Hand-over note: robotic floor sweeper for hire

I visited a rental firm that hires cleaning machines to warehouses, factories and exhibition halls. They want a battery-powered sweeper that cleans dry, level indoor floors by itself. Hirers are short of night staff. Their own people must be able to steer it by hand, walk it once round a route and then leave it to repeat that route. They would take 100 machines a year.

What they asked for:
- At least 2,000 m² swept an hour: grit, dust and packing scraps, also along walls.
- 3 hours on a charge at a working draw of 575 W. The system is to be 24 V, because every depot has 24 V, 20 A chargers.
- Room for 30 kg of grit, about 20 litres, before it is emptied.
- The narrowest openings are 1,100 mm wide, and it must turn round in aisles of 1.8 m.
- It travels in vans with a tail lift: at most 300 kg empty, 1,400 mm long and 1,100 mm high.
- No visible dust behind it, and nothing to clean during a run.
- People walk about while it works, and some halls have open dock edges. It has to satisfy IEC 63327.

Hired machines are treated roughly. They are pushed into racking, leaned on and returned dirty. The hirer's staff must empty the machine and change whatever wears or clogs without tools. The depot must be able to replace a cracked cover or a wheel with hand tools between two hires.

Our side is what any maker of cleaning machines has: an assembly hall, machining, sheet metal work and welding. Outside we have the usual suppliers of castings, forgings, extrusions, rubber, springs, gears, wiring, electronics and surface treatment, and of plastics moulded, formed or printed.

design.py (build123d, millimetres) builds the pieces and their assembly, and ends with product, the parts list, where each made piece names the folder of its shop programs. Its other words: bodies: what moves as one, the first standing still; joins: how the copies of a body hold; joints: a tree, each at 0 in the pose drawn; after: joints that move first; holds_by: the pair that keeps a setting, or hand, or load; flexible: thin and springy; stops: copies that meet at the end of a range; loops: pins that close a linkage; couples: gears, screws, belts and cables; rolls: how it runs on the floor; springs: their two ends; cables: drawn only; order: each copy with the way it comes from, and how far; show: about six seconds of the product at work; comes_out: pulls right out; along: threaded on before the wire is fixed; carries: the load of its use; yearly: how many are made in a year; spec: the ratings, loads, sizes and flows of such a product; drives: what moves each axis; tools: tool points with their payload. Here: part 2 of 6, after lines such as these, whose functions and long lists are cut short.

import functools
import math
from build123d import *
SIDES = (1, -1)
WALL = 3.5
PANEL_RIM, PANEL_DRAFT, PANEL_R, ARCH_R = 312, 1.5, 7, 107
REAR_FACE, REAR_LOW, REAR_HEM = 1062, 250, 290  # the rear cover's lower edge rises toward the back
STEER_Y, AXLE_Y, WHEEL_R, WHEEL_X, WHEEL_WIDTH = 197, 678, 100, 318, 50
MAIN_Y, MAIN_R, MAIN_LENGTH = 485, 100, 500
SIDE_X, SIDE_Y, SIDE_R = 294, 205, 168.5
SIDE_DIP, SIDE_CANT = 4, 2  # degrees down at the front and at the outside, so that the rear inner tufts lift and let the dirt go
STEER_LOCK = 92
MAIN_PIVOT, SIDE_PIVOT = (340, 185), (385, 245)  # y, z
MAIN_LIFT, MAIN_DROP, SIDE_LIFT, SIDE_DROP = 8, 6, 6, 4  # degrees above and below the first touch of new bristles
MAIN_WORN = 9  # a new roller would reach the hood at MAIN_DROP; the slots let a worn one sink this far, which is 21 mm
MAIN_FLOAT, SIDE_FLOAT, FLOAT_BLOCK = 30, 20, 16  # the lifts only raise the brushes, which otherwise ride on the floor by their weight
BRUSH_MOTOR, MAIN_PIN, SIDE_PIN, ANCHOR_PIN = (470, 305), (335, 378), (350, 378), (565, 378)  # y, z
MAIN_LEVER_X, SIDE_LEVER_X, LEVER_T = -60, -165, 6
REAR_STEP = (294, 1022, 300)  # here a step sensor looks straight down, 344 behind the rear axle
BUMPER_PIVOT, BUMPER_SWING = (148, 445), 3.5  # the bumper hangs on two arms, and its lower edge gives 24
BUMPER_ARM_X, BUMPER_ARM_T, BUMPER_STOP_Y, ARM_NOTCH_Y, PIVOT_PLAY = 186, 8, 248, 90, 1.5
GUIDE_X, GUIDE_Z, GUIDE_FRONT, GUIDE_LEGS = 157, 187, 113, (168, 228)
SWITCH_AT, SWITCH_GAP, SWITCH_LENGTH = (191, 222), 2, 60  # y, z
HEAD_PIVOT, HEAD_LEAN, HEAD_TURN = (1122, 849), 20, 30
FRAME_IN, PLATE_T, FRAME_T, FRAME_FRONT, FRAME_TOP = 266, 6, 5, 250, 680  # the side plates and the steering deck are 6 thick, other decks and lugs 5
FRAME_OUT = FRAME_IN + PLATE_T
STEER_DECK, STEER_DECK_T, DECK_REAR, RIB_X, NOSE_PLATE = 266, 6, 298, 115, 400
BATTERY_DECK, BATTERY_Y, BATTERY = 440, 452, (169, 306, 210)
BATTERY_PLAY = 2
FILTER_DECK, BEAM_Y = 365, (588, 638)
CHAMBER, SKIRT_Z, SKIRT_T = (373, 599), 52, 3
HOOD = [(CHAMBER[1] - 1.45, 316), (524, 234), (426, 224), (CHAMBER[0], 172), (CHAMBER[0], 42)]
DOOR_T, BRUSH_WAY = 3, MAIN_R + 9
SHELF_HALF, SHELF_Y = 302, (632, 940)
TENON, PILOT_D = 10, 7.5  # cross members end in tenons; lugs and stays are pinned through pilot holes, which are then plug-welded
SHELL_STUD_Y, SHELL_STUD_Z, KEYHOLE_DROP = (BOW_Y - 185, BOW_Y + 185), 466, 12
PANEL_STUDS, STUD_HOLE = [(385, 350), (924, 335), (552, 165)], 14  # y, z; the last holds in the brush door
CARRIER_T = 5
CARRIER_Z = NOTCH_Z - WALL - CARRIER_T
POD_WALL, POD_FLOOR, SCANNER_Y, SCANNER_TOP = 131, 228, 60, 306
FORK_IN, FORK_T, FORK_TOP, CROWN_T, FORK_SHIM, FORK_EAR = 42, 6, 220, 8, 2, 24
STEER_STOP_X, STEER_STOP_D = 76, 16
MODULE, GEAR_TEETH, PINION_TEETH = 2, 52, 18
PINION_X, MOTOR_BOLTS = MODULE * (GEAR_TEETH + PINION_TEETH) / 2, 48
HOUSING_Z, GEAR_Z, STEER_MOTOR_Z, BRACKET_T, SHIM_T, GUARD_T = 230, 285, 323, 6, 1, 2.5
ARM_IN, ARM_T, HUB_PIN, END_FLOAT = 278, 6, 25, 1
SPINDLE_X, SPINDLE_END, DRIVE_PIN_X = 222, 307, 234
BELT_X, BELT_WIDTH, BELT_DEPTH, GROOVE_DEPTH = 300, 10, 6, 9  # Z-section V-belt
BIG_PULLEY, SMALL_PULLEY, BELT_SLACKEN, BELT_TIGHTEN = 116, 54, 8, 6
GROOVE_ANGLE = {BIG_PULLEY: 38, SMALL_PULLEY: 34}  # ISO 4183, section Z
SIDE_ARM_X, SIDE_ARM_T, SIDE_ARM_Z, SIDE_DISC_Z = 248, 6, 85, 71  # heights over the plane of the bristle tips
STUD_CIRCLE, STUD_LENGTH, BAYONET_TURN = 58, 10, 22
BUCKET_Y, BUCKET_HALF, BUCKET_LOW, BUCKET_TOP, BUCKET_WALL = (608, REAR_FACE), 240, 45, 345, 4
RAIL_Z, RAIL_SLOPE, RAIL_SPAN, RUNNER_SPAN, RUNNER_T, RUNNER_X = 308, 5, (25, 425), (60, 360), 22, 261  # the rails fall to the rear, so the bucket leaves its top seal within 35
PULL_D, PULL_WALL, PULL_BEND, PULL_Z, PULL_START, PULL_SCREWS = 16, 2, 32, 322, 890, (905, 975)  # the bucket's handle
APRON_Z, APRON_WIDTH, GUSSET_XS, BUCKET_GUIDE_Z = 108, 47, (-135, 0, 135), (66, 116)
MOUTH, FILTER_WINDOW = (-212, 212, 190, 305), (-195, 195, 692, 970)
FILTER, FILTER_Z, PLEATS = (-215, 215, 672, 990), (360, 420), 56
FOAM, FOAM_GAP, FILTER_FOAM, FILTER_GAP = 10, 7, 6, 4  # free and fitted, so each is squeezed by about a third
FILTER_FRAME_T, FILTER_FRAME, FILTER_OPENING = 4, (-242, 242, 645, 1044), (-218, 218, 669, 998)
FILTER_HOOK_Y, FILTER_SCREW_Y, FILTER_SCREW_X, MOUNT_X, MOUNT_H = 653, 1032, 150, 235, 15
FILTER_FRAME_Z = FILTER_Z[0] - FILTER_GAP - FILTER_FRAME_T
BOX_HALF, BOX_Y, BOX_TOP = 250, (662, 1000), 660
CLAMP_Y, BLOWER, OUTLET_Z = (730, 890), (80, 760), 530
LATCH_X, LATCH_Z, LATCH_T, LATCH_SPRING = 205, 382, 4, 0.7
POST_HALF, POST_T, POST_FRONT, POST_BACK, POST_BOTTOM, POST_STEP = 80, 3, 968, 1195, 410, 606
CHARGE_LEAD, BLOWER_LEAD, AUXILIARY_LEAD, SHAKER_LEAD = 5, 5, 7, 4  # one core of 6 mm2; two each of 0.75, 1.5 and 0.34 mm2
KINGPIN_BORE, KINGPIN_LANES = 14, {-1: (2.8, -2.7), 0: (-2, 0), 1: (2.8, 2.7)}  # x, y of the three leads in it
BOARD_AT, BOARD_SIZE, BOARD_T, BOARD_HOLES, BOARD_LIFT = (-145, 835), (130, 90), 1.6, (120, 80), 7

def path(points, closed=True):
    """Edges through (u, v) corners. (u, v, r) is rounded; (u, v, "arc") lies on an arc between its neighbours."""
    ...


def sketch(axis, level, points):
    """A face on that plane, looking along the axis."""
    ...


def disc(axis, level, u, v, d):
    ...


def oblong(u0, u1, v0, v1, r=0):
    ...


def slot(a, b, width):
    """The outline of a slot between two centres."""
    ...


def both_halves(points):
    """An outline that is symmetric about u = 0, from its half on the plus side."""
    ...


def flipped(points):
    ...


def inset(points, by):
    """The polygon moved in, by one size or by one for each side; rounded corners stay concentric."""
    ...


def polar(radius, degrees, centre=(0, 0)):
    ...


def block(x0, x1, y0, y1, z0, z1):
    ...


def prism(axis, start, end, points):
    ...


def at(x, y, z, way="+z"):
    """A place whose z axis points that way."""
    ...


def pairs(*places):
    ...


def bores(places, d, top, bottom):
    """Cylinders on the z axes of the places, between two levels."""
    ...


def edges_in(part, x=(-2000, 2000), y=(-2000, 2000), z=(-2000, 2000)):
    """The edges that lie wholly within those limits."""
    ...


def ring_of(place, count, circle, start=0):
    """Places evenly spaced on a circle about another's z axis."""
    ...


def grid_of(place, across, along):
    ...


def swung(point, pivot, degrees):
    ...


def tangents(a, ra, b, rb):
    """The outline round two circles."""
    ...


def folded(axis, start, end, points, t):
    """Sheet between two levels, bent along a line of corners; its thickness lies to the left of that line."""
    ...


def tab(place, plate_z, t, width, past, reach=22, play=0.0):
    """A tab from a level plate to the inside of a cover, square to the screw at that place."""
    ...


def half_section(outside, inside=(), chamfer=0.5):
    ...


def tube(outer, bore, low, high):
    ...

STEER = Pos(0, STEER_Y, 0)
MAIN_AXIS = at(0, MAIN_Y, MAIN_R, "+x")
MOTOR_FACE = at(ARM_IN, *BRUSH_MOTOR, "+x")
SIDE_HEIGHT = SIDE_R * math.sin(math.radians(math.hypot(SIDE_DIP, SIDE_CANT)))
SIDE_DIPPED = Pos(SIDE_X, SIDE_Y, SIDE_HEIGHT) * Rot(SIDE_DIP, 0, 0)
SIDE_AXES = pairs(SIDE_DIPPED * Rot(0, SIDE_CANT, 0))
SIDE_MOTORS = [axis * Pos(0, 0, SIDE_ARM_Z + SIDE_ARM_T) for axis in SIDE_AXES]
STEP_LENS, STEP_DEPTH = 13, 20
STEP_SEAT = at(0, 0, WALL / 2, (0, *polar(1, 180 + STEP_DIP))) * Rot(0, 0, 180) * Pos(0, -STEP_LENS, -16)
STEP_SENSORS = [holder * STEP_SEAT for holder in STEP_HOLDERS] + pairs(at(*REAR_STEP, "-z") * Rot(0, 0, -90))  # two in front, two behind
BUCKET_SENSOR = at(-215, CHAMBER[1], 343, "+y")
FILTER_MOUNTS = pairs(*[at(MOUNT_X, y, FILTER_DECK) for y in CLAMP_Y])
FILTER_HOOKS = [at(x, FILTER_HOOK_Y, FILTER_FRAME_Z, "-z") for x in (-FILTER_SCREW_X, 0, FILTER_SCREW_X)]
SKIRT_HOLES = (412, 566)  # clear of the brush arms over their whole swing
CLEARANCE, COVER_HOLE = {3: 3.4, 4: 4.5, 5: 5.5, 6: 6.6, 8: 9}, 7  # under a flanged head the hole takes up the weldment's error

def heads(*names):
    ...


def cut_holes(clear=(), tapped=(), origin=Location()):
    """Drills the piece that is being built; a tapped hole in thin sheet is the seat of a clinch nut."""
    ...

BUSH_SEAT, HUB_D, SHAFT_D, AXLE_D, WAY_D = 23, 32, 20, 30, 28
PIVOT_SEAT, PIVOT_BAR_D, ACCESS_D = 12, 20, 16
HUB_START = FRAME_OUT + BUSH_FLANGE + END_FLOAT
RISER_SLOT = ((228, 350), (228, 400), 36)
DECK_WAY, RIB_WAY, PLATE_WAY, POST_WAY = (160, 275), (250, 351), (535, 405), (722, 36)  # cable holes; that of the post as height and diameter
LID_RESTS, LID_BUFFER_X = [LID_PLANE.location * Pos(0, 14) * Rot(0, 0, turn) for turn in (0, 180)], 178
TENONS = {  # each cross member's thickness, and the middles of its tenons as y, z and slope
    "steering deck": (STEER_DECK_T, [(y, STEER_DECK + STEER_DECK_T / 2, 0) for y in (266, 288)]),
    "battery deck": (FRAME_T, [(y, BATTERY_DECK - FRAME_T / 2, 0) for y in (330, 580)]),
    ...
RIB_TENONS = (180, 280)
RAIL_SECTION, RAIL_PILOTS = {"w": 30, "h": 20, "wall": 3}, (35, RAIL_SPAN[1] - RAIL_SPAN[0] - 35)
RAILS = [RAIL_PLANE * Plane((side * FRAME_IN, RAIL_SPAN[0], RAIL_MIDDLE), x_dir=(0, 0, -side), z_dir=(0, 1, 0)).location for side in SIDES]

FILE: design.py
def tenons(name):
    t, middles = TENONS[name]
    return [at(0, y, z, "+x") * Rot(0, 0, slope) * block(-TENON / 2, TENON / 2, -t / 2, t / 2, -FRAME_OUT + 0.5, FRAME_OUT - 0.5) for y, z, slope in middles]


def mortise(t):
    """The round hole that takes a tenon of that thickness."""
    return round(math.hypot(TENON, t) + 0.2, 1)


def plate_pilot(place):
    return at(FRAME_OUT, place.position.Y, place.position.Z, "+x")


def deck_pilot(place, inward, z):
    spot = (place * Pos(0, 0, -inward)).position
    return at(spot.X, spot.Y, z)


PILOTS = {  # those of the left side
    "panel lug": [plate_pilot(place * Pos(0, 0, -WALL - 19)) for place in heads("panel")],
    "fascia stay": [plate_pilot(heads("fascia side")[0])], "lid rest": [plate_pilot(LID_RESTS[0] * Pos(0, 0, -108))],
    "rail": [plate_pilot(RAILS[0] * Pos(0, 0, along)) for along in RAIL_PILOTS],
    "cowl high": [deck_pilot(heads("cowl high")[0], WALL + 22, FRAME_TOP)], "cowl low": [deck_pilot(heads("cowl low")[0], WALL + 22, NOSE_PLATE + FRAME_T)],
    "shell stay": [deck_pilot(heads("shell top")[0], 0, FRAME_TOP)], "step lug": [plate_pilot(STEP_SENSORS[2] * Pos(0, 0, -18))],
}  # fmt: skip


def cut_pilots(*names, origin=Location()):
    """Drills the pilot holes of both sides in the piece that is being built."""
    add(bores([origin.inverse() * place for name in names for place in pairs(*PILOTS[name])], PILOT_D, 12, -12), mode=Mode.SUBTRACT)


def lifted(point, degrees=MAIN_LIFT):
    return swung(point, MAIN_PIVOT, degrees)


def spindle_way():
    """Passes the spindle with its pin, and lets the housing rise and sink."""
    brush = (MAIN_Y, MAIN_R)
    return [sketch("x", 0, slot(lifted(brush, -MAIN_WORN), lifted(brush), 50)), disc("x", 0, *brush, 76)]


def side_plate():
    """The shelf lies on its top flange, and the side shell's studs drop into its keyholes."""
    ledge = FRAME_TOP - FRAME_T
    outline = [
        (FRAME_FRONT, 218, 10), (305, 218, 10), (318, 162, 15), (362, 135, 15), (362, 38, 6), (612, 38, 10), (636, 60, 10), (722, 60, 10), (800, 250, 30),
        (1052, 262, 10), (1052, 440, 10), (945, 470, 15), (945, ledge - 17), (SHELF_Y[0] - 8, ledge - 17), (SHELF_Y[0] - 8, FRAME_TOP, 6), (FRAME_FRONT, FRAME_TOP),
    ]  # fmt: skip
    holes = [(MAIN_PIVOT, BUSH_SEAT), (SIDE_PIVOT, PIVOT_SEAT), ((AXLE_Y, WHEEL_R), AXLE_D + 0.4), (PLATE_WAY, WAY_D), (ANCHOR_PIN, ACCESS_D)]
    holes += [((y, z), mortise(t)) for t, middles in TENONS.values() for y, z, _ in middles] + [((y, SHELL_STUD_Z + KEYHOLE_DROP), 17) for y in SHELL_STUD_Y]
    with BuildPart() as part:
        extrude(sketch("x", FRAME_IN, outline), PLATE_T)
        add(folded("y", SHELF_Y[0], 945, [(SHELF_HALF, ledge), (FRAME_IN, ledge), (FRAME_IN, ledge - 30)], PLATE_T))
        for window in (oblong(345, 600, 498, 630, 25), oblong(660, 900, 420, 620, 25), *[slot((y, SHELL_STUD_Z), (y, SHELL_STUD_Z + KEYHOLE_DROP), 10.4) for y in SHELL_STUD_Y]):
            extrude(sketch("x", FRAME_IN, window), PLATE_T, mode=Mode.SUBTRACT)
        extrude([disc("x", FRAME_IN, *centre, d) for centre, d in holes], PLATE_T, mode=Mode.SUBTRACT)
        cut_holes(tapped=["shelf", "riser tie"])
        cut_pilots("fascia stay", "lid rest", "rail", "step lug")
    return part.part


def make_side_plate_left():
    with BuildPart() as part:
        add(side_plate())
        for opening in (*spindle_way(), sketch("x", 0, slot(lifted(BRUSH_MOTOR, -MAIN_WORN), lifted(BRUSH_MOTOR), 106)), disc("x", 0, *MAIN_PIN, ACCESS_D)):
            extrude(opening, FRAME_OUT, mode=Mode.SUBTRACT)
        cut_holes(clear=["left skirt"])
        cut_pilots("panel lug")
    return part.part


def make_side_plate_right():
    """The main brush is drawn out through its arch."""
    front, rear = MAIN_Y - BRUSH_WAY, MAIN_Y + BRUSH_WAY
    with BuildPart() as part:
        add(mirror(side_plate(), Plane.YZ, mode=Mode.PRIVATE))
        extrude(sketch("x", -FRAME_OUT, [(front, 30), (rear, 30), (rear, MAIN_R), (MAIN_Y, MAIN_R + BRUSH_WAY, "arc"), (front, MAIN_R)]), PLATE_T, mode=Mode.SUBTRACT)
        extrude([disc("x", -FRAME_OUT, *SIDE_PIN, ACCESS_D), *[disc("x", -FRAME_OUT, *spot, STUD_HOLE) for spot in PANEL_STUDS[:2]]], PLATE_T, mode=Mode.SUBTRACT)
        cut_holes(tapped=["brush door"])
    return part.part


def make_brush_door():
    with BuildPart() as part:
        extrude(sketch("x", -FRAME_OUT - DOOR_T, [(366, 38, 5), (624, 38, 20), (624, 224, 12), (405, 224, 20), (366, 150, 30)]), DOOR_T)
        for opening in (*spindle_way(), disc("x", 0, *PANEL_STUDS[2], STUD_HOLE)):
            extrude(opening, -FRAME_OUT - DOOR_T, mode=Mode.SUBTRACT)
        cut_holes(clear=["right skirt", "brush door"])
    return part.part


def make_steering_deck():
    """The bumper's arms swing in its two notches, whose ends take a hard knock."""
    t, front, inner, outer = STEER_DECK_T, POD_WALL + 2, BUMPER_ARM_X - PIVOT_PLAY, BUMPER_ARM_X + BUMPER_ARM_T + PIVOT_PLAY
    notch = [(inner, 170, 4), (inner, BUMPER_STOP_Y), (outer, BUMPER_STOP_Y), (outer, 176, 4)]
    with BuildPart() as part:
        extrude(sketch("z", STEER_DECK, both_halves([(60, front + 18), (105, front + 18), *notch, (248, 186, 4), (248, FRAME_FRONT, 6), (FRAME_IN, FRAME_FRONT), (FRAME_IN, DECK_REAR)])), t)
        add([folded("x", -60, 60, [(front, 308), (front, STEER_DECK), (front + 30, STEER_DECK)], t), *tenons("steering deck")])
        for place in heads("fascia front"):
            add(tab(place, STEER_DECK, t, 24, 12, 32))
        holes = [((0, STEER_Y), 68.4), ((STEER_STOP_X, STEER_Y), STEER_STOP_D + 0.2), *[((side * DECK_WAY[0], DECK_WAY[1]), WAY_D) for side in SIDES]]
        holes += [((side * (RIB_X + FRAME_T / 2), y), mortise(FRAME_T)) for side in SIDES for y in RIB_TENONS]
        extrude([disc("z", STEER_DECK, *centre, d) for centre, d in holes], t, mode=Mode.SUBTRACT)
        cut_holes(clear=["kingpin housing"], tapped=["pod bracket", "fascia front"])
    return part.part


def make_deck_rib():
    """The nose plate slides in under the hook that carries the bumper's pivot bar."""
    top, foot, (y, z), slit = BATTERY_DECK - FRAME_T, STEER_DECK + STEER_DECK_T, BUMPER_PIVOT, NOSE_PLATE + FRAME_T + 0.3
    hook = [(215, NOSE_PLATE, 15), (y + 14, z + 20, 18), (y - 20, z + 20, 18), (y - 20, slit, 4), (158, slit), (158, NOSE_PLATE)]
    with BuildPart() as part:
        extrude(sketch("x", RIB_X, [(160, foot), (DECK_REAR, foot), (362, 370, 20), (370, top), (303, top), (285, NOSE_PLATE), *hook, (125, NOSE_PLATE), (125, 380, 5), (160, 330, 20)]), FRAME_T)
        extrude([sketch("x", RIB_X, oblong(y - TENON / 2, y + TENON / 2, STEER_DECK + 0.5, foot)) for y in RIB_TENONS], FRAME_T)
        extrude([disc("x", RIB_X, *centre, d) for centre, d in ((RIB_WAY, WAY_D), (BUMPER_PIVOT, PIVOT_BAR_D + 0.3), (MAIN_PIN, ACCESS_D))], FRAME_T, mode=Mode.SUBTRACT)
        cut_holes(clear=["steering bracket"])
    return part.part


PIVOT_BAR, PIVOT_TAP = [(PIVOT_BAR_D, PIVOT_PLAY - BUMPER_ARM_X, BUMPER_ARM_X - PIVOT_PLAY)], 18


def tapped_bar(steps):
    """A bar with an M8 hole in each end."""
    with BuildPart() as part:
        revolve(half_section(steps), Axis.Z)
        add(bores([at(0, 0, steps[-1][2]), at(0, 0, steps[0][1], "-z")], 8, 0, -PIVOT_TAP), mode=Mode.SUBTRACT)
    return part.part


def make_pivot_bar():
    return tapped_bar(PIVOT_BAR)


STEER_STOP_LENGTH = STEER_DECK + STEER_DECK_T - FORK_TOP + CROWN_T


def make_steering_stop():
    with BuildPart() as part:
        extrude(disc("z", 0, 0, 0, STEER_STOP_D), STEER_STOP_LENGTH)
    return part.part


def make_nose_plate():
    with BuildPart() as part:
        extrude(sketch("z", NOSE_PLATE, both_halves([(108, 70, 4), (122, 126, 4), (143, 126, 4), (139, 66), (166, 73), (166, 158, 8)])), FRAME_T)
        for place in heads("shell front"):
            add(tab(place, NOSE_PLATE, FRAME_T, 20, 11, 19, 0.2))
        cut_holes(tapped=["shell front"])
        cut_pilots("cowl low")
    return part.part


def make_battery_deck():
    reach, under = BATTERY[1] / 2 + BATTERY_PLAY + FRAME_T, BATTERY_DECK - FRAME_T
    front, rear = BATTERY_Y - reach, BATTERY_Y + reach
    with BuildPart() as part:
        add(folded("x", -FRAME_IN, FRAME_IN, [(front, under + 35), (front, under), (rear, under), (rear, under + 35)], FRAME_T))
        add(tenons("battery deck"))
        for outline in (slot(*RISER_SLOT), flipped(slot(*RISER_SLOT))):
            extrude(sketch("z", under, outline), FRAME_T, mode=Mode.SUBTRACT)
        cut_holes(tapped=["battery strap"])
    return part.part


BEAM_SECTION = {"w": BEAM_Y[1] - BEAM_Y[0], "h": BATTERY_DECK - FRAME_T - FILTER_DECK, "wall": 3, "r": 5}


def make_cross_beam():
    outline = oblong(*BEAM_Y, FILTER_DECK, BATTERY_DECK - FRAME_T, BEAM_SECTION["r"])
    with BuildPart() as part:
        extrude(sketch("x", -FRAME_IN, outline), 2 * FRAME_IN)
        extrude(sketch("x", -FRAME_IN, inset(outline, BEAM_SECTION["wall"])), 2 * FRAME_IN, mode=Mode.SUBTRACT)
    return part.part


def make_anchor_lug():
    reach = BEAM_Y[0] - ANCHOR_PIN[0]
    with BuildPart() as part:
        extrude(sketch("z", -LEVER_T / 2, [(reach, -7), (reach, 33), (-12, 12, 10), (-12, -12, 10)]), LEVER_T)
        Cylinder(4.1, LEVER_T, mode=Mode.SUBTRACT)
    return part.part


def make_filter_deck():
    under, rear = FILTER_DECK - FRAME_T, REAR_FACE - WALL
    with BuildPart() as part:
        add(folded("x", -FRAME_IN, FRAME_IN, [(BEAM_Y[0] + 6, under), (rear, under), (rear, 525)], FRAME_T))
        for corner in (ear := [(150, 525), (FRAME_IN, 462), (FRAME_IN, 525)], flipped(ear)):
            extrude(sketch("y", rear - FRAME_T, corner), FRAME_T, mode=Mode.SUBTRACT)
        add(tenons("filter deck"))
        extrude(sketch("z", under, oblong(*FILTER_OPENING, 4)), FRAME_T, mode=Mode.SUBTRACT)
        cut_holes(tapped=["filter box", "filter hook", "filter frame", "rear cover", "post foot", "latch"])
        add(bores(FILTER_MOUNTS, 5, 0, -FRAME_T), mode=Mode.SUBTRACT)
    return part.part


def make_brush_hood():
    with BuildPart() as part:
        add([folded("x", -FRAME_IN, FRAME_IN, HOOD, 2), *tenons("brush hood")])
        cut_holes(clear=["front flap"])
    return part.part


def make_throw_wall():
    with BuildPart() as part:
        extrude(sketch("y", CHAMBER[1], oblong(-FRAME_IN, FRAME_IN, 42, FILTER_DECK - FRAME_T)), 2)
        add(tenons("throw wall"))
        extrude(sketch("y", CHAMBER[1], oblong(*MOUTH, 12)), 2, mode=Mode.SUBTRACT)
        add(bores([BUCKET_SENSOR * Pos(0, STEP_LENS)], 9, 2, 0), mode=Mode.SUBTRACT)
        cut_holes(clear=["rear flap", "bucket sensor"])
    return part.part


def make_apron():
    """Stiffens the throw wall's foot."""
    with BuildPart() as part:
        extrude(sketch("z", APRON_Z, oblong(-FRAME_IN, FRAME_IN, CHAMBER[1] + 2, CHAMBER[1] + 2 + APRON_WIDTH)), 2)
    return part.part


def make_apron_gusset():
    with BuildPart() as part:
        extrude(sketch("x", -1, [(0, 0), (0, -40), (4, -40), (APRON_WIDTH, -4), (APRON_WIDTH, 0)]), 2)
    return part.part


def make_bucket_guide():
    """Leads the bucket's flank in."""
    x = BUCKET_HALF + 6
    with BuildPart() as part:
        add(folded("z", *BUCKET_GUIDE_Z, [(FRAME_IN, 712), (x, 712), (x, 775), (x + 40, 830)], 3))
    return part.part


def make_bucket_rail():
    """A channel: its upper flange keeps the bucket from tipping as it is drawn out."""
    w, h, wall = RAIL_SECTION.values()
    with BuildPart() as part:
        extrude(sketch("z", 0, both_halves([(w / 2, 0), (w / 2, h), (w / 2 - wall, h), (w / 2 - wall, wall)])), RAIL_SPAN[1] - RAIL_SPAN[0])
        cut_pilots("rail", origin=RAILS[0])
    return part.part


def make_axle_bracket():
    web = WHEEL_X - 8
    with BuildPart() as part:
        add(folded("z", 66, 150, [(FRAME_OUT, AXLE_Y - 38), (web, AXLE_Y - 38), (web, AXLE_Y + 38), (FRAME_OUT, AXLE_Y + 38)], FRAME_T))
        extrude(disc("x", web - FRAME_T, AXLE_Y, WHEEL_R, AXLE_D + 0.4), FRAME_T, mode=Mode.SUBTRACT)
    return part.part


AXLE_SEAT, AXLE_END = WHEEL_X + 4, WHEEL_X + 43.8
AXLE = [(19.99, -AXLE_END, -AXLE_SEAT), (26, -AXLE_SEAT, -WHEEL_X + 2), (AXLE_D, -WHEEL_X + 2, WHEEL_X - 2), (26, WHEEL_X - 2, AXLE_SEAT), (19.99, AXLE_SEAT, AXLE_END)]
END_TAP = 20


def make_rear_axle():
    with BuildPart() as part:
        revolve(half_section(AXLE), Axis.Z)
        add(bores([at(0, 0, AXLE_END), at(0, 0, -AXLE_END, "-z")], 8, 0, -END_TAP), mode=Mode.SUBTRACT)
    return part.part


GUIDE_SECTION, GUIDE_FOOT = {"w": 40, "h": GUIDE_LEGS[1] - GUIDE_LEGS[0], "wall": 3, "r": 5}, GUIDE_Z - 20
GUIDE_SEAT, GUIDE_WAY, SWITCH_HOLE = 15, 24, 12.5


def make_guide_bracket():
    """Hangs under the steering deck, seats one of the bumper's springs and carries its switch. The rod passes it freely."""
    (front, rear), half, wall = GUIDE_LEGS, GUIDE_SECTION["w"] / 2, GUIDE_SECTION["wall"]
    outline = oblong(-half, half, front, rear, GUIDE_SECTION["r"])
    with BuildPart() as part:
        extrude(sketch("z", GUIDE_FOOT, outline), STEER_DECK - GUIDE_FOOT)
        extrude(sketch("z", GUIDE_FOOT, inset(outline, wall)), STEER_DECK - GUIDE_FOOT, mode=Mode.SUBTRACT)
        for y, d in ((front, GUIDE_SEAT), (rear - wall, GUIDE_WAY)):
            extrude(disc("y", y, 0, GUIDE_Z, d), wall, mode=Mode.SUBTRACT)
        extrude(disc("x", -half, *SWITCH_AT, SWITCH_HOLE), 2 * half, mode=Mode.SUBTRACT)
    return part.part


def make_panel_lug():
    """Its origin is the screw's head; y runs toward the side plate."""
    lean = math.radians(PANEL_DRAFT)
    root = (PANEL_RIM + 16 - FRAME_OUT) / math.cos(lean) - WALL * math.tan(lean)
    with BuildPart() as part:
        add(folded("x", -10, 10, [(root - 28 * math.sin(lean), -WALL - 28 * math.cos(lean)), (root, -WALL), (-10, -WALL)], FRAME_T))
        Cylinder(2.5, 20, mode=Mode.SUBTRACT)
        cut_pilots("panel lug", origin=toward_frame(heads("panel")[0]))
    return part.part


def toward_frame(place):
    """The place, turned about its screw so that y points inward."""
    normal = place.z_axis.direction
    return Plane(place.position, x_dir=Vector(-math.copysign(1, place.position.X), 0, 0).cross(normal), z_dir=normal).location


def make_step_lug():
    """Carries one of the two sensors that watch the floor behind; the beam passes through its hole."""
    x, y, z = REAR_STEP
    with BuildPart() as part:
        add(folded("y", y - 16, y + 16, [(FRAME_OUT, z + 32), (FRAME_OUT, z - FRAME_T), (x + 22, z - FRAME_T)], FRAME_T))
        extrude(disc("z", z - FRAME_T, x + STEP_LENS, y, 10), FRAME_T, mode=Mode.SUBTRACT)
        cut_holes(tapped=["step sensor"])
        cut_pilots("step lug")
    return part.part


def make_fascia_stay():
    place = heads("fascia side")[0]
    spot, normal = (place * Pos(0, 0, -WALL)).position, place.z_axis.direction
    along = Vector(-normal.Y, normal.X)
    corner = Vector(spot.X, spot.Y) + along * 21
    with BuildPart() as part:
        line = [Vector(spot.X, spot.Y) - along * 9, corner, (FRAME_OUT, corner.Y), (FRAME_OUT, corner.Y - 30)]
        add(place.inverse() * folded("z", spot.Z - 10, spot.Z + 10, line, FRAME_T))
        Cylinder(2.5, 20, mode=Mode.SUBTRACT)
        cut_pilots("fascia stay", origin=place)
    return part.part


def make_cowl_bridge():
    with BuildPart() as part:
        extrude(sketch("z", FRAME_TOP, oblong(-FRAME_OUT, FRAME_OUT, FRAME_FRONT, 294, 3)), 3)
        cut_holes(tapped=["nose tie"])
        cut_pilots("cowl high")
    return part.part


def cowl_angle(screws, foot):
    place = heads(screws)[0]
    with BuildPart() as part:
        add(place.inverse() * tab(place, foot, FRAME_T, 22, 11, 32, 0.1))
        Cylinder(2.5, 20, mode=Mode.SUBTRACT)
        cut_pilots(screws, origin=place)
    return part.part


def make_cowl_stay():
    return cowl_angle("cowl high", FRAME_TOP + 3)


def make_cowl_lug():
    return cowl_angle("cowl low", NOSE_PLATE + FRAME_T)


def make_lid_rest():
    """Reaches from the side plate to under the front of the lid's rim."""
    with BuildPart() as part:
        add(folded("y", -12, 12, [(FRAME_IN, -125), (FRAME_IN, -75), (198, -3), (LID_BUFFER_X - 7, -3)], FRAME_T))
        cut_pilots("lid rest", origin=LID_RESTS[0])
    return part.part


# ---------------------------------------------------------------- shelf, batteries, skirts

BOARD_POSTS, STANDOFF_D = grid_of(at(*BOARD_AT, FRAME_TOP - FRAME_T), *BOARD_HOLES), 4.2


def make_shelf():
    under, rear = FRAME_TOP - FRAME_T, POST_FRONT - 2
    with BuildPart() as part:
        extrude(sketch("z", under, oblong(-SHELF_HALF, SHELF_HALF, *SHELF_Y, 6)), FRAME_T)
        add(folded("x", -210, 210, [(930, under), (rear, under), (rear, 755)], FRAME_T))
        extrude(disc("y", rear - FRAME_T, 0, *POST_WAY), FRAME_T, mode=Mode.SUBTRACT)
        add(bores(heads("blower"), 12, FRAME_TOP - BOX_TOP, 0), mode=Mode.SUBTRACT)  # for the key that frees the blower
        add(bores(BOARD_POSTS, STANDOFF_D, FRAME_T, 0), mode=Mode.SUBTRACT)
        cut_holes(clear=["shelf"], tapped=["controls", "console", "post top"])
        cut_pilots("shell stay")
    return part.part


def make_shell_stay():
    place = heads("shell top")[0]
    spot, normal = (place * Pos(0, 0, -WALL - 0.15)).position, place.z_axis.direction
    out = Vector(normal.X, normal.Y).normalized()
    along = Vector(normal.Z, -normal.dot(out))
    corner = Vector(0, spot.Z) - along * 21
    with BuildPart() as part:
        line = [Vector(0, spot.Z) + along * 9, corner, (corner.X, FRAME_TOP), (corner.X + 30, FRAME_TOP)]
        add(place.inverse() * folded(Plane((spot.X, spot.Y, 0), x_dir=out, z_dir=out.cross(Vector(0, 0, 1))), -17, 17, line, FRAME_T))
        Cylinder(2.5, 20, mode=Mode.SUBTRACT)
        cut_pilots("shell stay", origin=place)
    return part.part


def make_battery_strap():
    x, top = BATTERY[0] + 0.5, BATTERY_DECK + BATTERY[2] + FOAM_GAP
    with BuildPart() as part:
        add(folded("y", BATTERY_Y - 20, BATTERY_Y + 20, [(-x - 32, BATTERY_DECK), (-x, BATTERY_DECK), (-x, top), (x, top), (x, BATTERY_DECK), (x + 32, BATTERY_DECK)], 3))
        for place in heads("battery strap"):  # slots set the legs against the batteries
            extrude(sketch("z", BATTERY_DECK, slot(*[(place.position.X + side * BATTERY_PLAY, BATTERY_Y) for side in SIDES], CLEARANCE[5])), 3, mode=Mode.SUBTRACT)
    return part.part


def make_battery_pad():
    with BuildPart() as part:
        extrude(sketch("z", -FOAM, oblong(-160, 160, -20, 20, 2)), FOAM)
    return part.part


FLAP_HALF, FLAP_HOLES = FRAME_IN - 1, [p.position.X for p in heads("front flap")]
SKIRT_Y, SKIRT_SET = (MAIN_Y - BRUSH_WAY + 2, MAIN_Y + BRUSH_WAY - 2), 4  # slots let the rubber down as it wears

SKIRT_SCALLOP = [(505, 20), (490, 4), (450, 4), (435, 20)]  # room for the bearing housing with a worn brush


def make_flap():
    with BuildPart() as part:
        extrude(sketch("z", 0, oblong(-FLAP_HALF, FLAP_HALF, 2 - SKIRT_Z, 12, 3)), SKIRT_T)
        extrude([sketch("z", 0, slot((x, 0), (x, SKIRT_SET), CLEARANCE[5])) for x in FLAP_HOLES], SKIRT_T, mode=Mode.SUBTRACT)
    return part.part


def make_flap_strip():
    with BuildPart() as part:
        extrude(sketch("z", 0, oblong(-FLAP_HALF + 10, FLAP_HALF - 10, -10, 10, 3)), 2)
        with Locations(*[(x, 0) for x in FLAP_HOLES]):
            Hole(CLEARANCE[5] / 2)
    return part.part


def make_side_skirt():
    """Under the side plate it reaches on to both flaps."""
    (front, rear), (first, last), hem = SKIRT_Y, (CHAMBER[0] + 1, CHAMBER[1] + 1), 6 - SKIRT_Z
    with BuildPart() as part:
        extrude(sketch("z", 0, [(first, hem), (last, hem), (last, -12), (rear, -12), (rear, 11, 3), (front, 11, 3), (front, -12), (first, -12)]), SKIRT_T)
        extrude([sketch("z", 0, outline) for outline in (SKIRT_SCALLOP, *[slot((y, 0), (y, SKIRT_SET), CLEARANCE[5]) for y in SKIRT_HOLES])], SKIRT_T, mode=Mode.SUBTRACT)
    return part.part


def make_skirt_strip():
    with BuildPart() as part:
        extrude(sketch("z", 0, oblong(SKIRT_Y[0] + 8, SKIRT_Y[1] - 2, -9, 9, 3)), FRAME_T)
        extrude(sketch("z", 0, SKIRT_SCALLOP), FRAME_T, mode=Mode.SUBTRACT)
        with Locations(*[(y, 0) for y in SKIRT_HOLES]):
            Hole(2.5)
    return part.part


# ---------------------------------------------------------------- steered drive wheel and rear wheels

KINGPIN = [(20, -3, 0), (70, 0, 8), (32, 8, 11), (24.99, 11, 92)], [(KINGPIN_BORE, -3, 92)]
KINGPIN_GROOVE, KINGPIN_KEY = (23.9, 85, 86.3), (8, 4, 66, 84)  # key: width, depth, from, to
KINGPIN_HOUSING = [(68, 0, 26), (106, 26, 36), (68, 36, 56)], [(51.98, 0, 16), (46, 16, 40), (51.98, 40, 56)]  # N7 seats for 6205 bearings
GEAR = [(33, 0, 5), (MODULE * (GEAR_TEETH + 2), 5, 20)], [(25.02, 0, 20)]
PINION = [(MODULE * (PINION_TEETH + 2), 0, 17), (28, 17, 28)], [(12.02, 0, 28)]
GEAR_KEYWAY, PINION_KEYWAY, PULLEY_KEYWAY, MOTOR_KEYWAY = (8.02, 15.8), (4.02, 7.8), (5.02, 9.8), (5.02, 9.3)  # width, and depth from the axis, for DIN 6885 keys
GEAR_NOTCH, PULLEY_NOTCH = 10, 6  # these keyways open out through their bosses, which are no wider than the bearings' inner rings
BACKLASH, PINION_Z, PINION_SCREW = 0.15, GEAR_Z + 4, 22.5
WHEEL_CENTRE = [(170, 0, 20), (174, 20, 30), (170, 30, WHEEL_WIDTH)], [(150, 0, 4), (41.98, 4, 16), (36, 16, 32), (41.98, 32, WHEEL_WIDTH)]  # a bead keeps the tyre on; N7 seats for 6004 bearings
WHEEL_DISH, DISH_CHAMFER = (150, 58, 45, WHEEL_WIDTH), 0.5  # the recess between rim and hub
KINGPIN_SPACER = [(32, 0, 24)], [(25.2, 0, 24)]
WHEEL_SPACER = [(26, 0, 16)], [(20.2, 0, 16)]


def keyseat(diameter, key):
    width, depth, low, high = key
    return prism("x", diameter / 2 - depth, diameter, slot((0, low + width / 2), (0, high - width / 2), width))


def keyway(width, depth):
    return block(0, depth, -width / 2, width / 2, 0, 30)


def boss_notch(boss, width):
    d, low, high = boss
    return block(0, d / 2, -width / 2, width / 2, low, high)


def make_kingpin():
    with BuildPart() as part:
        revolve(half_section(*KINGPIN), Axis.Z)
        add(tube(30, *KINGPIN_GROOVE), mode=Mode.SUBTRACT)
        add(keyseat(25, KINGPIN_KEY), mode=Mode.SUBTRACT)
        cut_holes(tapped=["fork"], origin=STEER * Pos(0, 0, FORK_TOP))
    return part.part


def make_kingpin_housing():
    with BuildPart() as part:
        revolve(half_section(*KINGPIN_HOUSING), Axis.Z)
        cut_holes(tapped=["kingpin housing"], origin=STEER * Pos(0, 0, HOUSING_Z))
    return part.part


def make_kingpin_spacer():
    with BuildPart() as part:
        revolve(half_section(*KINGPIN_SPACER, 0.3), Axis.Z)
    return part.part


def tooth_gaps(teeth, level):
    """The gaps of a 20 degree involute gear that has a tooth on +x."""
    pitch, angle = MODULE * teeth / 2, math.radians(20)
    base, root, tip = pitch * math.cos(angle), pitch - 1.25 * MODULE, pitch + MODULE + 0.3
    involute = lambda r: math.tan(math.acos(min(base / r, 1))) - math.acos(min(base / r, 1))
    half = lambda r: math.degrees((math.pi * MODULE / 2 + BACKLASH) / (2 * pitch) - involute(pitch) + involute(r))
    start = max(base, root + 0.6)
    side = [polar(root, half(start) * 0.7), polar(start, half(start)), (*polar((start + tip) / 2, half((start + tip) / 2)), "arc"), polar(tip, half(tip))]
    gap = sketch("z", level, [*side, *[(p[0], -p[1], *p[2:]) for p in side[::-1]]])
    return [gap.rotate(Axis.Z, (k + 0.5) * 360 / teeth) for k in range(teeth)]


def make_steering_gear():
    with BuildPart() as part:
        revolve(half_section(*GEAR), Axis.Z)
        extrude(tooth_gaps(GEAR_TEETH, GEAR[0][1][1]), 15, mode=Mode.SUBTRACT)
        add([boss_notch(GEAR[0][0], GEAR_NOTCH), keyway(*GEAR_KEYWAY)], mode=Mode.SUBTRACT)
    return part.part


def make_steering_pinion():
    with BuildPart() as part:
        revolve(half_section(*PINION), Axis.Z)
        extrude(tooth_gaps(PINION_TEETH, 0), PINION[0][0][2], mode=Mode.SUBTRACT)
        add(bores([at(0, 0, PINION_SCREW, "+x")], 4, 15, 0), mode=Mode.SUBTRACT)
        add(keyway(*PINION_KEYWAY), mode=Mode.SUBTRACT)
    return part.part


def make_steering_bracket():
    x = RIB_X - SHIM_T
    with BuildPart() as part:
        add(folded("y", STEER_Y - 36, STEER_Y + 36, [(x, 280), (x, STEER_MOTOR_Z), (PINION_X - 34, STEER_MOTOR_Z)], BRACKET_T))
        extrude(disc("z", STEER_MOTOR_Z - BRACKET_T, PINION_X, STEER_Y, 42), BRACKET_T, mode=Mode.SUBTRACT)  # 2 over the motor's boss, as the bend draws it oval
        cut_holes(tapped=["steering motor", "steering bracket", "gear guard"])
    return part.part


def make_mesh_shim():
    """Picked from 0.5, 1 and 1.5 to set the gears' backlash on the welded frame."""
    with BuildPart() as part:
        extrude(sketch("x", RIB_X - SHIM_T, oblong(STEER_Y - 33, STEER_Y + 33, 283, 307, 3)), SHIM_T)
        cut_holes(clear=["steering bracket"])
    return part.part


def make_gear_guard():
    """Hangs under the steering bracket; its origin is on the kingpin's axis."""
    top, low, radius = STEER_MOTOR_Z - BRACKET_T, STEER_DECK + STEER_DECK_T + 9, MODULE * (GEAR_TEETH + 2) / 2 + 1.5 + GUARD_T
    with BuildPart() as part:
        for wall, mode in ((0, Mode.ADD), (GUARD_T, Mode.SUBTRACT)):
            r, end = radius - wall, PINION_X + 29 - wall
            extrude(sketch("z", low, [polar(r, 80), (-r, 0, "arc"), polar(r, -80), (end, wall - 41, 10 - wall), (end, 41 - wall, 10 - wall)]), top - low - wall, mode=mode)
        for x, d in ((0, 14), (PINION_X, 42)):
            extrude(disc("z", top - GUARD_T, x, 0, d), GUARD_T, mode=Mode.SUBTRACT)
        cut_holes(clear=["gear guard"], origin=STEER)
        add(bores(grid_of(Pos(PINION_X, 0, top), MOTOR_BOLTS, MOTOR_BOLTS), 6, 0, -1.2), mode=Mode.SUBTRACT)  # room for the tips of the motor's screws
    return part.part


CROWN_HOLE, CROWN_SINK = 20.3, 24  # countersunk from below, where the leads turn up into the kingpin


def make_fork_crown():
    """The legs' ears stand in its corners, and its two horns meet the steering stop."""
    face, leg, ear = STEER_LOCK + math.degrees(math.asin(STEER_STOP_D / 2 / STEER_STOP_X)), FORK_IN - 0.1, FORK_EAR - 0.2
    horn = [polar(44 / math.sin(math.radians(face)), face), (*polar(STEER_STOP_X + 10, face), 3), (*polar(STEER_STOP_X + 10, face + 12), 4)]
    rear = [(FORK_IN + FORK_T, ear), (leg, ear), (leg, 44, 2), *horn, (-leg, 44), (-leg, ear), (-FORK_IN - FORK_T, ear)]
    with BuildPart() as part:
        extrude(sketch("z", -CROWN_T, rear + [(x, -y, *r) for x, y, *r in rear[::-1]]), CROWN_T)
        with Locations(at(0, 0, -CROWN_T, "-z")):
            CounterSinkHole(CROWN_HOLE / 2, CROWN_SINK / 2, counter_sink_angle=90)
        cut_holes(clear=["fork"], tapped=["lead guard"], origin=STEER * Pos(0, 0, FORK_TOP))
    return part.part


FORK_NOTCH = (-10, 10, 205, FORK_TOP - CROWN_T)  # keeps the cables up under the crown, clear of the tyre


def make_fork_leg():
    """The drive's body of 60 is led into its slot and bears on the slot's end."""
    top = FORK_TOP - CROWN_T
    seat = [(0, WHEEL_R + 30, "arc"), (30.3, WHEEL_R - 0.3), (30.3, 68), (35, 56, 4)]
    with BuildPart() as part:
        extrude(sketch("x", FORK_IN, both_halves([*seat, (65, 56, 8), (65, 150, 20), (42, 196, 20), (42, FORK_TOP - 0.5), (FORK_EAR, FORK_TOP - 0.5), (FORK_EAR, top)])), FORK_T)
        extrude(sketch("x", FORK_IN, oblong(*FORK_NOTCH)), FORK_T, mode=Mode.SUBTRACT)
        cut_holes(tapped=["wheel drive"], origin=STEER)
    return part.part


SHIM_WAY = 330  # the side from which the fork's shim goes in


def make_fork_shim():
    """Picked from 1 to 3 to fill what the welded and coated fork leaves between the drive's flanges."""
    with BuildPart() as part:
        extrude(disc("x", FORK_IN + FORK_T, STEER_Y, WHEEL_R, 138), FORK_SHIM)
        extrude(sketch("x", FORK_IN + FORK_T, slot((STEER_Y, WHEEL_R), polar(-100, SHIM_WAY, (STEER_Y, WHEEL_R)), 61)), FORK_SHIM, mode=Mode.SUBTRACT)
        cut_holes(clear=["wheel drive"])
    return part.part


def make_lead_guard():
    """Shuts the drive's leads in under the crown, away from the tread."""
    with BuildPart() as part:
        extrude(sketch("z", -8.5, oblong(-40, 12, -10, 10, 2)), 8.5)
        extrude(sketch("z", -2, oblong(-40, -28, -20, 20, 2)), 2)
        extrude(sketch("z", -6.5, oblong(-41, 9.5, -7.5, 7.5)), 6.5, mode=Mode.SUBTRACT)
        cut_holes(clear=["lead guard"], origin=STEER * Pos(0, 0, FORK_TOP - CROWN_T))
    return part.part


def make_wheel_centre():
    with BuildPart() as part:
        revolve(half_section(*WHEEL_CENTRE), Axis.Z)
        add(tube(*WHEEL_DISH), mode=Mode.SUBTRACT)
        chamfer([e for e in edges_in(part, z=(WHEEL_WIDTH, WHEEL_WIDTH)) if round(2 * e.radius) in WHEEL_DISH[:2]], DISH_CHAMFER)
    return part.part


def make_wheel_spacer():
    with BuildPart() as part:
        revolve(half_section(*WHEEL_SPACER, 0.3), Axis.Z)
    return part.part


# ---------------------------------------------------------------- brush arms and their drives

ARM_HUB, HUB_TURNED = ([(HUB_D, 0, 34)], [(SHAFT_D + 0.1, 0, 34)]), SHAFT_D - 0.1  # the bore is reamed after welding
MAIN_SHAFT_HALF, SIDE_SHAFT_HALF = HUB_START + 34, FRAME_IN - PIVOT_PLAY
SIDE_SHAFT = [(SHAFT_D, -SIDE_SHAFT_HALF, -SIDE_ARM_X), (24, -SIDE_ARM_X, SIDE_ARM_X), (SHAFT_D, SIDE_ARM_X, SIDE_SHAFT_HALF)]  # the arms are welded against its shoulders
MAIN_HUBS = [*pairs(at(HUB_START, *MAIN_PIVOT, "+x")), at(MAIN_LEVER_X - 8, *MAIN_PIVOT, "+x")]
BEARING_X = ARM_IN + ARM_T - 36
BRUSH_HOUSING = [(42, 0, 36), (66, 36, 41)], [(31.98, 0, 9), (28, 9, 32), (31.98, 32, 41)]  # N7 seats for 6002 bearings
SPINDLE = [(59.6, 0, 23), (20, 23, BEARING_X - SPINDLE_X), (14.99, BEARING_X - SPINDLE_X, SPINDLE_END - SPINDLE_X - 0.2)], ()
SPINDLE_KEY = (5, 3, 69, 83)
PULLEY_X = BEARING_X + 41
BRUSH_PULLEY = [(20, 0, 4), (BIG_PULLEY, 4, SPINDLE_END - PULLEY_X)], [(15.02, 0, SPINDLE_END - PULLEY_X)]
IDLER_COLLAR = [(20, 0, SPINDLE_END - PULLEY_X)], [(15.1, 0, SPINDLE_END - PULLEY_X)]
BEARING_SPACER = [(19, 0, 23)], [(15.1, 0, 23)]
MOTOR_PULLEY_X = ARM_IN + ARM_T + 1
MOTOR_PULLEY = [(30, 0, 8), (SMALL_PULLEY, 8, SPINDLE_END - MOTOR_PULLEY_X)], [(14.02, 0, SPINDLE_END - MOTOR_PULLEY_X)]
SIDE_HUB = [(28, -12, 0), (76, 0, 6)], [(12.02, -12, 6)]
SIDE_PIN_Z = -6.5


def pin_hole(z, d=6):
    return bores([at(0, 0, z, "+y")], d, 40, -40)


def make_arm_hub():
    with BuildPart() as part:
        revolve(half_section(*ARM_HUB), Axis.Z)
        add(pin_hole(HUB_PIN), mode=Mode.SUBTRACT)
    return part.part


def shaft_pins(hubs):
    return [(hub * Pos(0, 0, HUB_PIN)).position.X for hub in hubs]


def make_main_shaft():
    with BuildPart() as part:
        revolve(half_section([(SHAFT_D, -MAIN_SHAFT_HALF, MAIN_SHAFT_HALF)]), Axis.Z)
        for z in shaft_pins(MAIN_HUBS):
            add(pin_hole(z), mode=Mode.SUBTRACT)
    return part.part


def make_side_shaft():
    return tapped_bar(SIDE_SHAFT)


def lever(pivot, bore, pin, play):
    """The actuator's block bears on one end of the slot to lift, and has so much play along y once the brush rides on the floor."""
    half, (front, rear) = FLOAT_BLOCK / 2, sorted((pin[0], pin[0] + play))
    way = oblong(front - half, rear + half, pin[1] - half - 0.2, pin[1] + half + 0.2)
    with BuildPart() as part:
        extrude(sketch("x", -LEVER_T / 2, tangents(pivot, bore / 2 + 8, pin, 14)), LEVER_T)
        extrude(sketch("x", -LEVER_T / 2, inset(way, -8)), LEVER_T)
        fillet([e for e in part.edges().filter_by(Axis.X) if (e @ 0.5).Z > pin[1]], 6)
        extrude([sketch("x", -LEVER_T / 2, way), disc("x", -LEVER_T / 2, *pivot, bore + 0.3)], LEVER_T, mode=Mode.SUBTRACT)
    return part.part


def make_main_lever():
    return lever(MAIN_PIVOT, HUB_D, MAIN_PIN, MAIN_FLOAT)


def make_side_lever():
    return lever(SIDE_PIVOT, SIDE_SHAFT[1][0], SIDE_PIN, -SIDE_FLOAT)


def make_float_block():
    with BuildPart() as part:
        Box(FLOAT_BLOCK, FLOAT_BLOCK, LEVER_T - 1)
        Hole(4.1)
    return part.part


def brush_arm(driven):
    brush = (MAIN_Y, MAIN_R)
    with BuildPart() as part:
        extrude(sketch("x", ARM_IN, tangents(MAIN_PIVOT, 24, brush, 48)), ARM_T)
        if driven:
            extrude(sketch("x", ARM_IN, tangents(brush, 36, BRUSH_MOTOR, 50)), ARM_T)
            for place, d in ((MOTOR_FACE, 32), *[(p, CLEARANCE[6]) for p in heads("brush motor")]):  # slots to tension the belt
                y, z = place.position.Y, place.position.Z
                extrude(sketch("x", ARM_IN, slot((y, z - BELT_SLACKEN), (y, z + BELT_TIGHTEN), d)), ARM_T, mode=Mode.SUBTRACT)
        for centre, d in ((MAIN_PIVOT, HUB_D + 0.3), (brush, 42.3)):
            extrude(disc("x", ARM_IN, *centre, d), ARM_T, mode=Mode.SUBTRACT)
        cut_holes(tapped=["brush bearing"])
    return part.part


def make_drive_arm():
    return brush_arm(True)


def make_idler_arm():
    return brush_arm(False)


def make_brush_housing():
    with BuildPart() as part:
        revolve(half_section(*BRUSH_HOUSING), Axis.Z)
        cut_holes(clear=["brush bearing"], origin=MAIN_AXIS * Pos(0, 0, BEARING_X))
    return part.part


def make_brush_spindle():
    with BuildPart() as part:
        revolve(half_section(*SPINDLE), Axis.Z)
        add(pin_hole(DRIVE_PIN_X - SPINDLE_X, 8), mode=Mode.SUBTRACT)
        add(keyseat(15, SPINDLE_KEY), mode=Mode.SUBTRACT)
        add(bores([at(0, 0, SPINDLE[0][-1][2])], 6, 0, -14), mode=Mode.SUBTRACT)
    return part.part


def vee(diameter, middle, depth):
    """The section of a V-groove or of the belt in it, as r, z."""
    narrow = BELT_WIDTH / 2 - depth * math.tan(math.radians(GROOVE_ANGLE[diameter] / 2))
    return [(diameter / 2, middle - BELT_WIDTH / 2), (diameter / 2 - depth, middle - narrow), (diameter / 2 - depth, middle + narrow), (diameter / 2, middle + BELT_WIDTH / 2)]


def make_brush_pulley():
    with BuildPart() as part:
        revolve(half_section(*BRUSH_PULLEY), Axis.Z)
        revolve(sketch("y", 0, vee(BIG_PULLEY, BELT_X - PULLEY_X, GROOVE_DEPTH)), Axis.Z, mode=Mode.SUBTRACT)
        add([boss_notch(BRUSH_PULLEY[0][0], PULLEY_NOTCH), keyway(*PULLEY_KEYWAY)], mode=Mode.SUBTRACT)
    return part.part


def make_motor_pulley():
    with BuildPart() as part:
        revolve(half_section(*MOTOR_PULLEY), Axis.Z)
        revolve(sketch("y", 0, vee(SMALL_PULLEY, BELT_X - MOTOR_PULLEY_X, GROOVE_DEPTH)), Axis.Z, mode=Mode.SUBTRACT)
        add([*bores([at(0, 0, 4, "+x")], 4, 16, 0), keyway(*MOTOR_KEYWAY)], mode=Mode.SUBTRACT)
    return part.part


def make_idler_collar():
    with BuildPart() as part:
        revolve(half_section(*IDLER_COLLAR, 0.3), Axis.Z)
    return part.part


def make_bearing_spacer():
    with BuildPart() as part:
        revolve(half_section(*BEARING_SPACER, 0.3), Axis.Z)
    return part.part


@functools.cache
def make_side_arm_left():
    """Its bend line dips with the brush, and its foot is folded short of square by the brush's cant."""
    t, (y, top), front, rear, cant = SIDE_ARM_T, SIDE_PIVOT, -36, 95, math.radians(SIDE_CANT)
    x = SIDE_ARM_X - SIDE_X
    heel = (SIDE_ARM_Z - x * math.sin(cant)) / math.cos(cant)
    dipped = lambda along, up, r=0: (*swung((SIDE_Y + along, SIDE_HEIGHT + heel + up), (SIDE_Y, SIDE_HEIGHT), SIDE_DIP), r)
    upright = [dipped(front, 15), dipped(rear, 15), dipped(rear, 92, 25), (y + 20, top - 28, 18), (y + 20, top + 20, 18), (245, 240, 25), (240, 140, 15), dipped(front, 38, 8)]
    with BuildPart() as part:
        extrude(sketch("x", SIDE_ARM_X, upright), t)
        add(SIDE_DIPPED * folded("y", front, rear, [(x, heel + 22), (x, heel), polar(22, -SIDE_CANT, (x, heel))], t))
        add(SIDE_AXES[0] * prism("z", SIDE_ARM_Z, SIDE_ARM_Z + t, [(-34, front), (36, front, 25), (36, 36, 20), (-14, rear), (-34, rear)]))
        extrude(disc("x", SIDE_ARM_X, *SIDE_PIVOT, SHAFT_D + 0.3), t, mode=Mode.SUBTRACT)
        add(bores(SIDE_MOTORS[:1], 24.3, 1, -t - 1), mode=Mode.SUBTRACT)
        cut_holes(clear=["side motor"], tapped=["cable clip"])
    return part.part


def make_side_arm_right():
    return mirror(make_side_arm_left(), Plane.YZ)


def make_side_brush_hub():
    with BuildPart() as part:
        revolve(half_section(*SIDE_HUB), Axis.Z)
        add(pin_hole(SIDE_PIN_Z, 4), mode=Mode.SUBTRACT)
        add(bores(ring_of(at(0, 0, 0, "-z"), 3, STUD_CIRCLE, 90), 5, 0, -6), mode=Mode.SUBTRACT)
    return part.part


# ---------------------------------------------------------------- bumper mechanism

ROD_LENGTH, SPRING_LENGTH = GUIDE_LEGS[0] + GUIDE_SECTION["wall"] - GUIDE_FRONT, GUIDE_LEGS[0] - GUIDE_FRONT
GUIDE_ROD = [(16, 0, 36), (12, 36, ROD_LENGTH)], ()
SPRING = {"wire": 1.4, "outer": 20, "active_coils": 8, "free_length": 76, "fitted_length": SPRING_LENGTH, "ends": "closed"}  # at the bumper's lower edge the pair pushes 18 N at rest and 33 N right in


def make_bumper_carrier():
    inner, outer, edge = BUMPER_ARM_X - 0.2, BUMPER_ARM_X + BUMPER_ARM_T + 0.2, GUIDE_FRONT - 14
    notch = [(outer, edge), (outer, ARM_NOTCH_Y), (inner, ARM_NOTCH_Y), (inner, edge)]
    outline = [(90, 18), (103, 29), (140, 35), (200, 47), (300, 89), (334, 112, 10), (336, 285, 4), (321, 285, 4), (319, 165, 20), (280, 135, 30), *notch, (128, edge, 4), (105, 80, 30), (60, 70, 30)]
    with BuildPart() as part:
        extrude(sketch("z", CARRIER_Z, both_halves(outline)), CARRIER_T)
        for place in heads("bumper wall"):
            add(tab(place, CARRIER_Z, CARRIER_T, 22, 7.5, 26, 0.1))
        for side in SIDES:
            add(folded("x", side * GUIDE_X - 12, side * GUIDE_X + 12, [(GUIDE_FRONT - 25, CARRIER_Z), (GUIDE_FRONT, CARRIER_Z), (GUIDE_FRONT, GUIDE_Z + 10)], CARRIER_T))
        cut_holes(clear=["guide front"], tapped=["bumper wall", "bumper notch"])
    return part.part


def make_bumper_arm():
    """At rest its front edge covers the switch; pushed in, it leaves the switch facing air, and its rear edge meets the deck."""
    seat, edge, low = CARRIER_Z + CARRIER_T, SWITCH_AT[0] - 5, CARRIER_Z - 8
    back = lambda z, r: (*swung((BUMPER_STOP_Y, z), BUMPER_PIVOT, -BUMPER_SWING), r)
    eye = [polar(16, 200, BUMPER_PIVOT), (*polar(16, 110, BUMPER_PIVOT), "arc"), polar(16, 25, BUMPER_PIVOT)]
    toe = [(ARM_NOTCH_Y, low), (ARM_NOTCH_Y, seat), (62, seat), (62, 186, 4), (80, 196, 10)]
    with BuildPart() as part:
        extrude(sketch("x", -BUMPER_ARM_T / 2, [*eye, back(305, 30), back(205, 30), (200, low, 20), *toe, (edge, 196, 12), (edge, 320, 40)]), BUMPER_ARM_T)
        extrude(disc("x", -BUMPER_ARM_T / 2, *BUMPER_PIVOT, PIVOT_SEAT), BUMPER_ARM_T, mode=Mode.SUBTRACT)
    return part.part


def make_guide_rod():
    with BuildPart() as part:
        revolve(half_section(*GUIDE_ROD), Axis.Z)
        add(bores([at(0, 0, ROD_LENGTH), at(0, 0, 0, "-z")], 6, 0, -14), mode=Mode.SUBTRACT)
    return part.part


def make_bumper_spring():
    with BuildPart() as part:
        add(tube(SPRING["outer"], SPRING["outer"] - 2 * SPRING["wire"], 0, SPRING_LENGTH))
    return part.part


INSERT_D, INSERT_LENGTH = 4, 4


def make_step_holder():
    """A wedge that is bonded over the fascia's window and aims the step sensor ahead."""
    with BuildPart() as part:
        add(STEP_SEAT * prism("z", 0, 50, oblong(-16, 16, -10, 30)))
        add(block(-16, 16, -15, 16, WALL, 50), mode=Mode.INTERSECT)
        add(bores([STEP_SEAT * Pos(0, STEP_LENS)], 10, 50, -1), mode=Mode.SUBTRACT)
        add(bores([STEP_SEAT * Pos(side * 10) for side in SIDES], INSERT_D, INSERT_LENGTH + 2.5, -1), mode=Mode.SUBTRACT)
    return part.part


# ---------------------------------------------------------------- filter box

BOX_SECTION = [(BOX_Y[0], FILTER_DECK), (BOX_Y[0], BOX_TOP), (850, BOX_TOP), (BOX_Y[1], 505), (BOX_Y[1], FILTER_DECK)]
GLAND_X = -20
BOX_GLAND = at(GLAND_X, BOX_Y[0], 600, "-y")
BLOWER_LANE, SHAKER_LANE = GLAND_X + SHAKER_LEAD / 2, GLAND_X - BLOWER_LEAD / 2  # side by side in the gland
ECCENTRIC, ECCENTRICITY = ([(36, 0, 14)], ()), 8  # 88 N at 3000 rpm, which swings the comb by 0.7 each way
CLAMP_HALF, PLEAT_PITCH = 36, 7


def grille(u, v, halves):
    """Slots too narrow for a finger, with these half lengths from the middle one outward."""
    return [slot((u + 10.5 * k, v - halves[abs(k)]), (u + 10.5 * k, v + halves[abs(k)]), 8) for k in range(1 - len(halves), len(halves))]


def make_filter_box():
    foot = FILTER_DECK + 2
    with BuildPart() as part:
        add(folded("x", -BOX_HALF + 2, BOX_HALF - 2, [(BOX_Y[1] + 22, foot), (BOX_Y[1], foot), *BOX_SECTION[3:0:-1], (BOX_Y[0], foot), (BOX_Y[0] - 22, foot)], 2))
        for outline in grille(BLOWER[0], OUTLET_Z, (24, 22, 13)):
            extrude(sketch("y", BOX_Y[0], outline), 2, mode=Mode.SUBTRACT)
        add(bores([BOX_GLAND], 16.4, 1, -3), mode=Mode.SUBTRACT)
        cut_holes(clear=["filter box", "blower"])
        cut_holes(clear=["filter hook"])  # room for the tips of these screws
    return part.part


def make_filter_box_side():
    with BuildPart() as part:
        extrude(sketch("x", BOX_HALF - 2, [(*p, 4 * (p[1] > FILTER_DECK)) for p in BOX_SECTION]), 2)
    return part.part


def make_filter_clamp():
    """Stands on two rubber mounts and holds the filter's rim down; the rear one carries the shaker and its comb."""
    x, top, foot = FILTER[1] + 1, FILTER_Z[1], FILTER_DECK + MOUNT_H
    with BuildPart() as part:
        add(folded("y", -CLAMP_HALF, CLAMP_HALF, [(-MOUNT_X - 9, foot), (-x, foot), (-x, top), (x, top), (x, foot), (MOUNT_X + 9, foot)], 2))
        cut_holes(clear=["filter clamp"], tapped=["shaker"], origin=Pos(0, CLAMP_Y[1], 0))
    return part.part


def make_shaker_comb():
    """A tooth stands in every second pleat, 0.35 clear of it, and beats it as the shaker swings."""
    top = FILTER_Z[1]
    tooth = [(-2.8, top - 3.5), (-2.8, top - 8), (-1.8, top - 25, 1.5), (1.8, top - 25, 1.5), (2.8, top - 8), (2.8, top - 3.5)]
    teeth = [(x + 2 * PLEAT_PITCH * k, *rest) for k in range(-13, 14) for x, *rest in tooth]
    with BuildPart() as part:
        extrude(sketch("y", -2, [(-190, top - 3.5), *teeth, (190, top - 3.5), (190, top + 10, 3), (-190, top + 10, 3)]), 2)
    return part.part


def make_filter_frame():
    """A tray that hooks on three washers at the front. With its two knurled screws out it swings down, and comes out with the filter lying on it."""
    with BuildPart() as part:
        extrude(sketch("z", FILTER_FRAME_Z, oblong(*FILTER_FRAME, 8)), FILTER_FRAME_T)
        notches = [slot((hook.position.X, FILTER_HOOK_Y), (hook.position.X, FILTER_HOOK_Y - 20), 8.6) for hook in FILTER_HOOKS]
        extrude([sketch("z", FILTER_FRAME_Z, outline) for outline in (oblong(*FILTER_WINDOW, 12), *notches)], FILTER_FRAME_T, mode=Mode.SUBTRACT)
        cut_holes(clear=["filter frame"])
    return part.part


def make_eccentric():
    with BuildPart() as part:
        revolve(half_section(*ECCENTRIC), Axis.Z)
        with Locations((ECCENTRICITY, 0)):
            Hole(3.01)
        add(bores([at(0, 0, 7, "+x")], 4, 19, ECCENTRICITY), mode=Mode.SUBTRACT)
    return part.part


def gasket(opening, width, thickness, corner, beyond=None):
    with BuildPart() as part:
        extrude(sketch("z", 0, oblong(*[edge + way * width for edge, way in zip(beyond or opening, (-1, 1, -1, 1))], corner)), thickness)
        extrude(sketch("z", 0, oblong(*opening, 12)), thickness, mode=Mode.SUBTRACT)
    return part.part


def make_mouth_gasket():
    return gasket(MOUTH, 15, FOAM, 27)


def make_deck_gasket():
    return gasket(FILTER_WINDOW, 15, FOAM, 27)


def make_filter_gasket():
    """Seals against the filter's rim and the deck round it."""
    return gasket(FILTER_WINDOW, 9, FILTER_FOAM, 10, FILTER_OPENING)


def make_bucket_latch():
    """Turns down behind the bucket's handle."""
    with BuildPart() as part:
        add(folded("x", -13, 13, [(-74, 26), (-74, 0), (14, 0)], LATCH_T))
        Hole(4.2)
    return part.part


PULL_X, PULL_Y = BUCKET_HALF + PULL_D / 2, BUCKET_Y[1] - PULL_D / 2


def make_bucket_handle():
    """A bent tube, wide enough for both hands or for two people."""
    line = Wire(path([(PULL_X, PULL_START), (PULL_X, PULL_Y, PULL_BEND), (-PULL_X, PULL_Y, PULL_BEND), (-PULL_X, PULL_START)], closed=False))
    with BuildPart() as part:
        for d, mode in ((PULL_D, Mode.ADD), (PULL_D - 2 * PULL_WALL, Mode.SUBTRACT)):
            sweep(disc("y", PULL_START, PULL_X, PULL_Z, d), Pos(0, 0, PULL_Z) * line, mode=mode)
        cut_holes(clear=["bucket handle"])
    return part.part


# ---------------------------------------------------------------- post, console and handle

POST_PEAK = polar(80, 180 - HEAD_LEAN, HEAD_PIVOT)
POST_CORNER = (POST_BACK, HEAD_PIVOT[1] - (POST_BACK - HEAD_PIVOT[0]) * math.tan(math.radians(HEAD_LEAN)))
POST_TOP = [POST_CORNER, POST_PEAK, (POST_FRONT, 810), (POST_FRONT, POST_STEP)]
POST_FOOT = [(REAR_FACE, POST_STEP), (REAR_FACE, POST_BOTTOM), (POST_BACK - 25, POST_BOTTOM), (POST_BACK, POST_BOTTOM + 25)]
PIVOT_LENGTH = 30
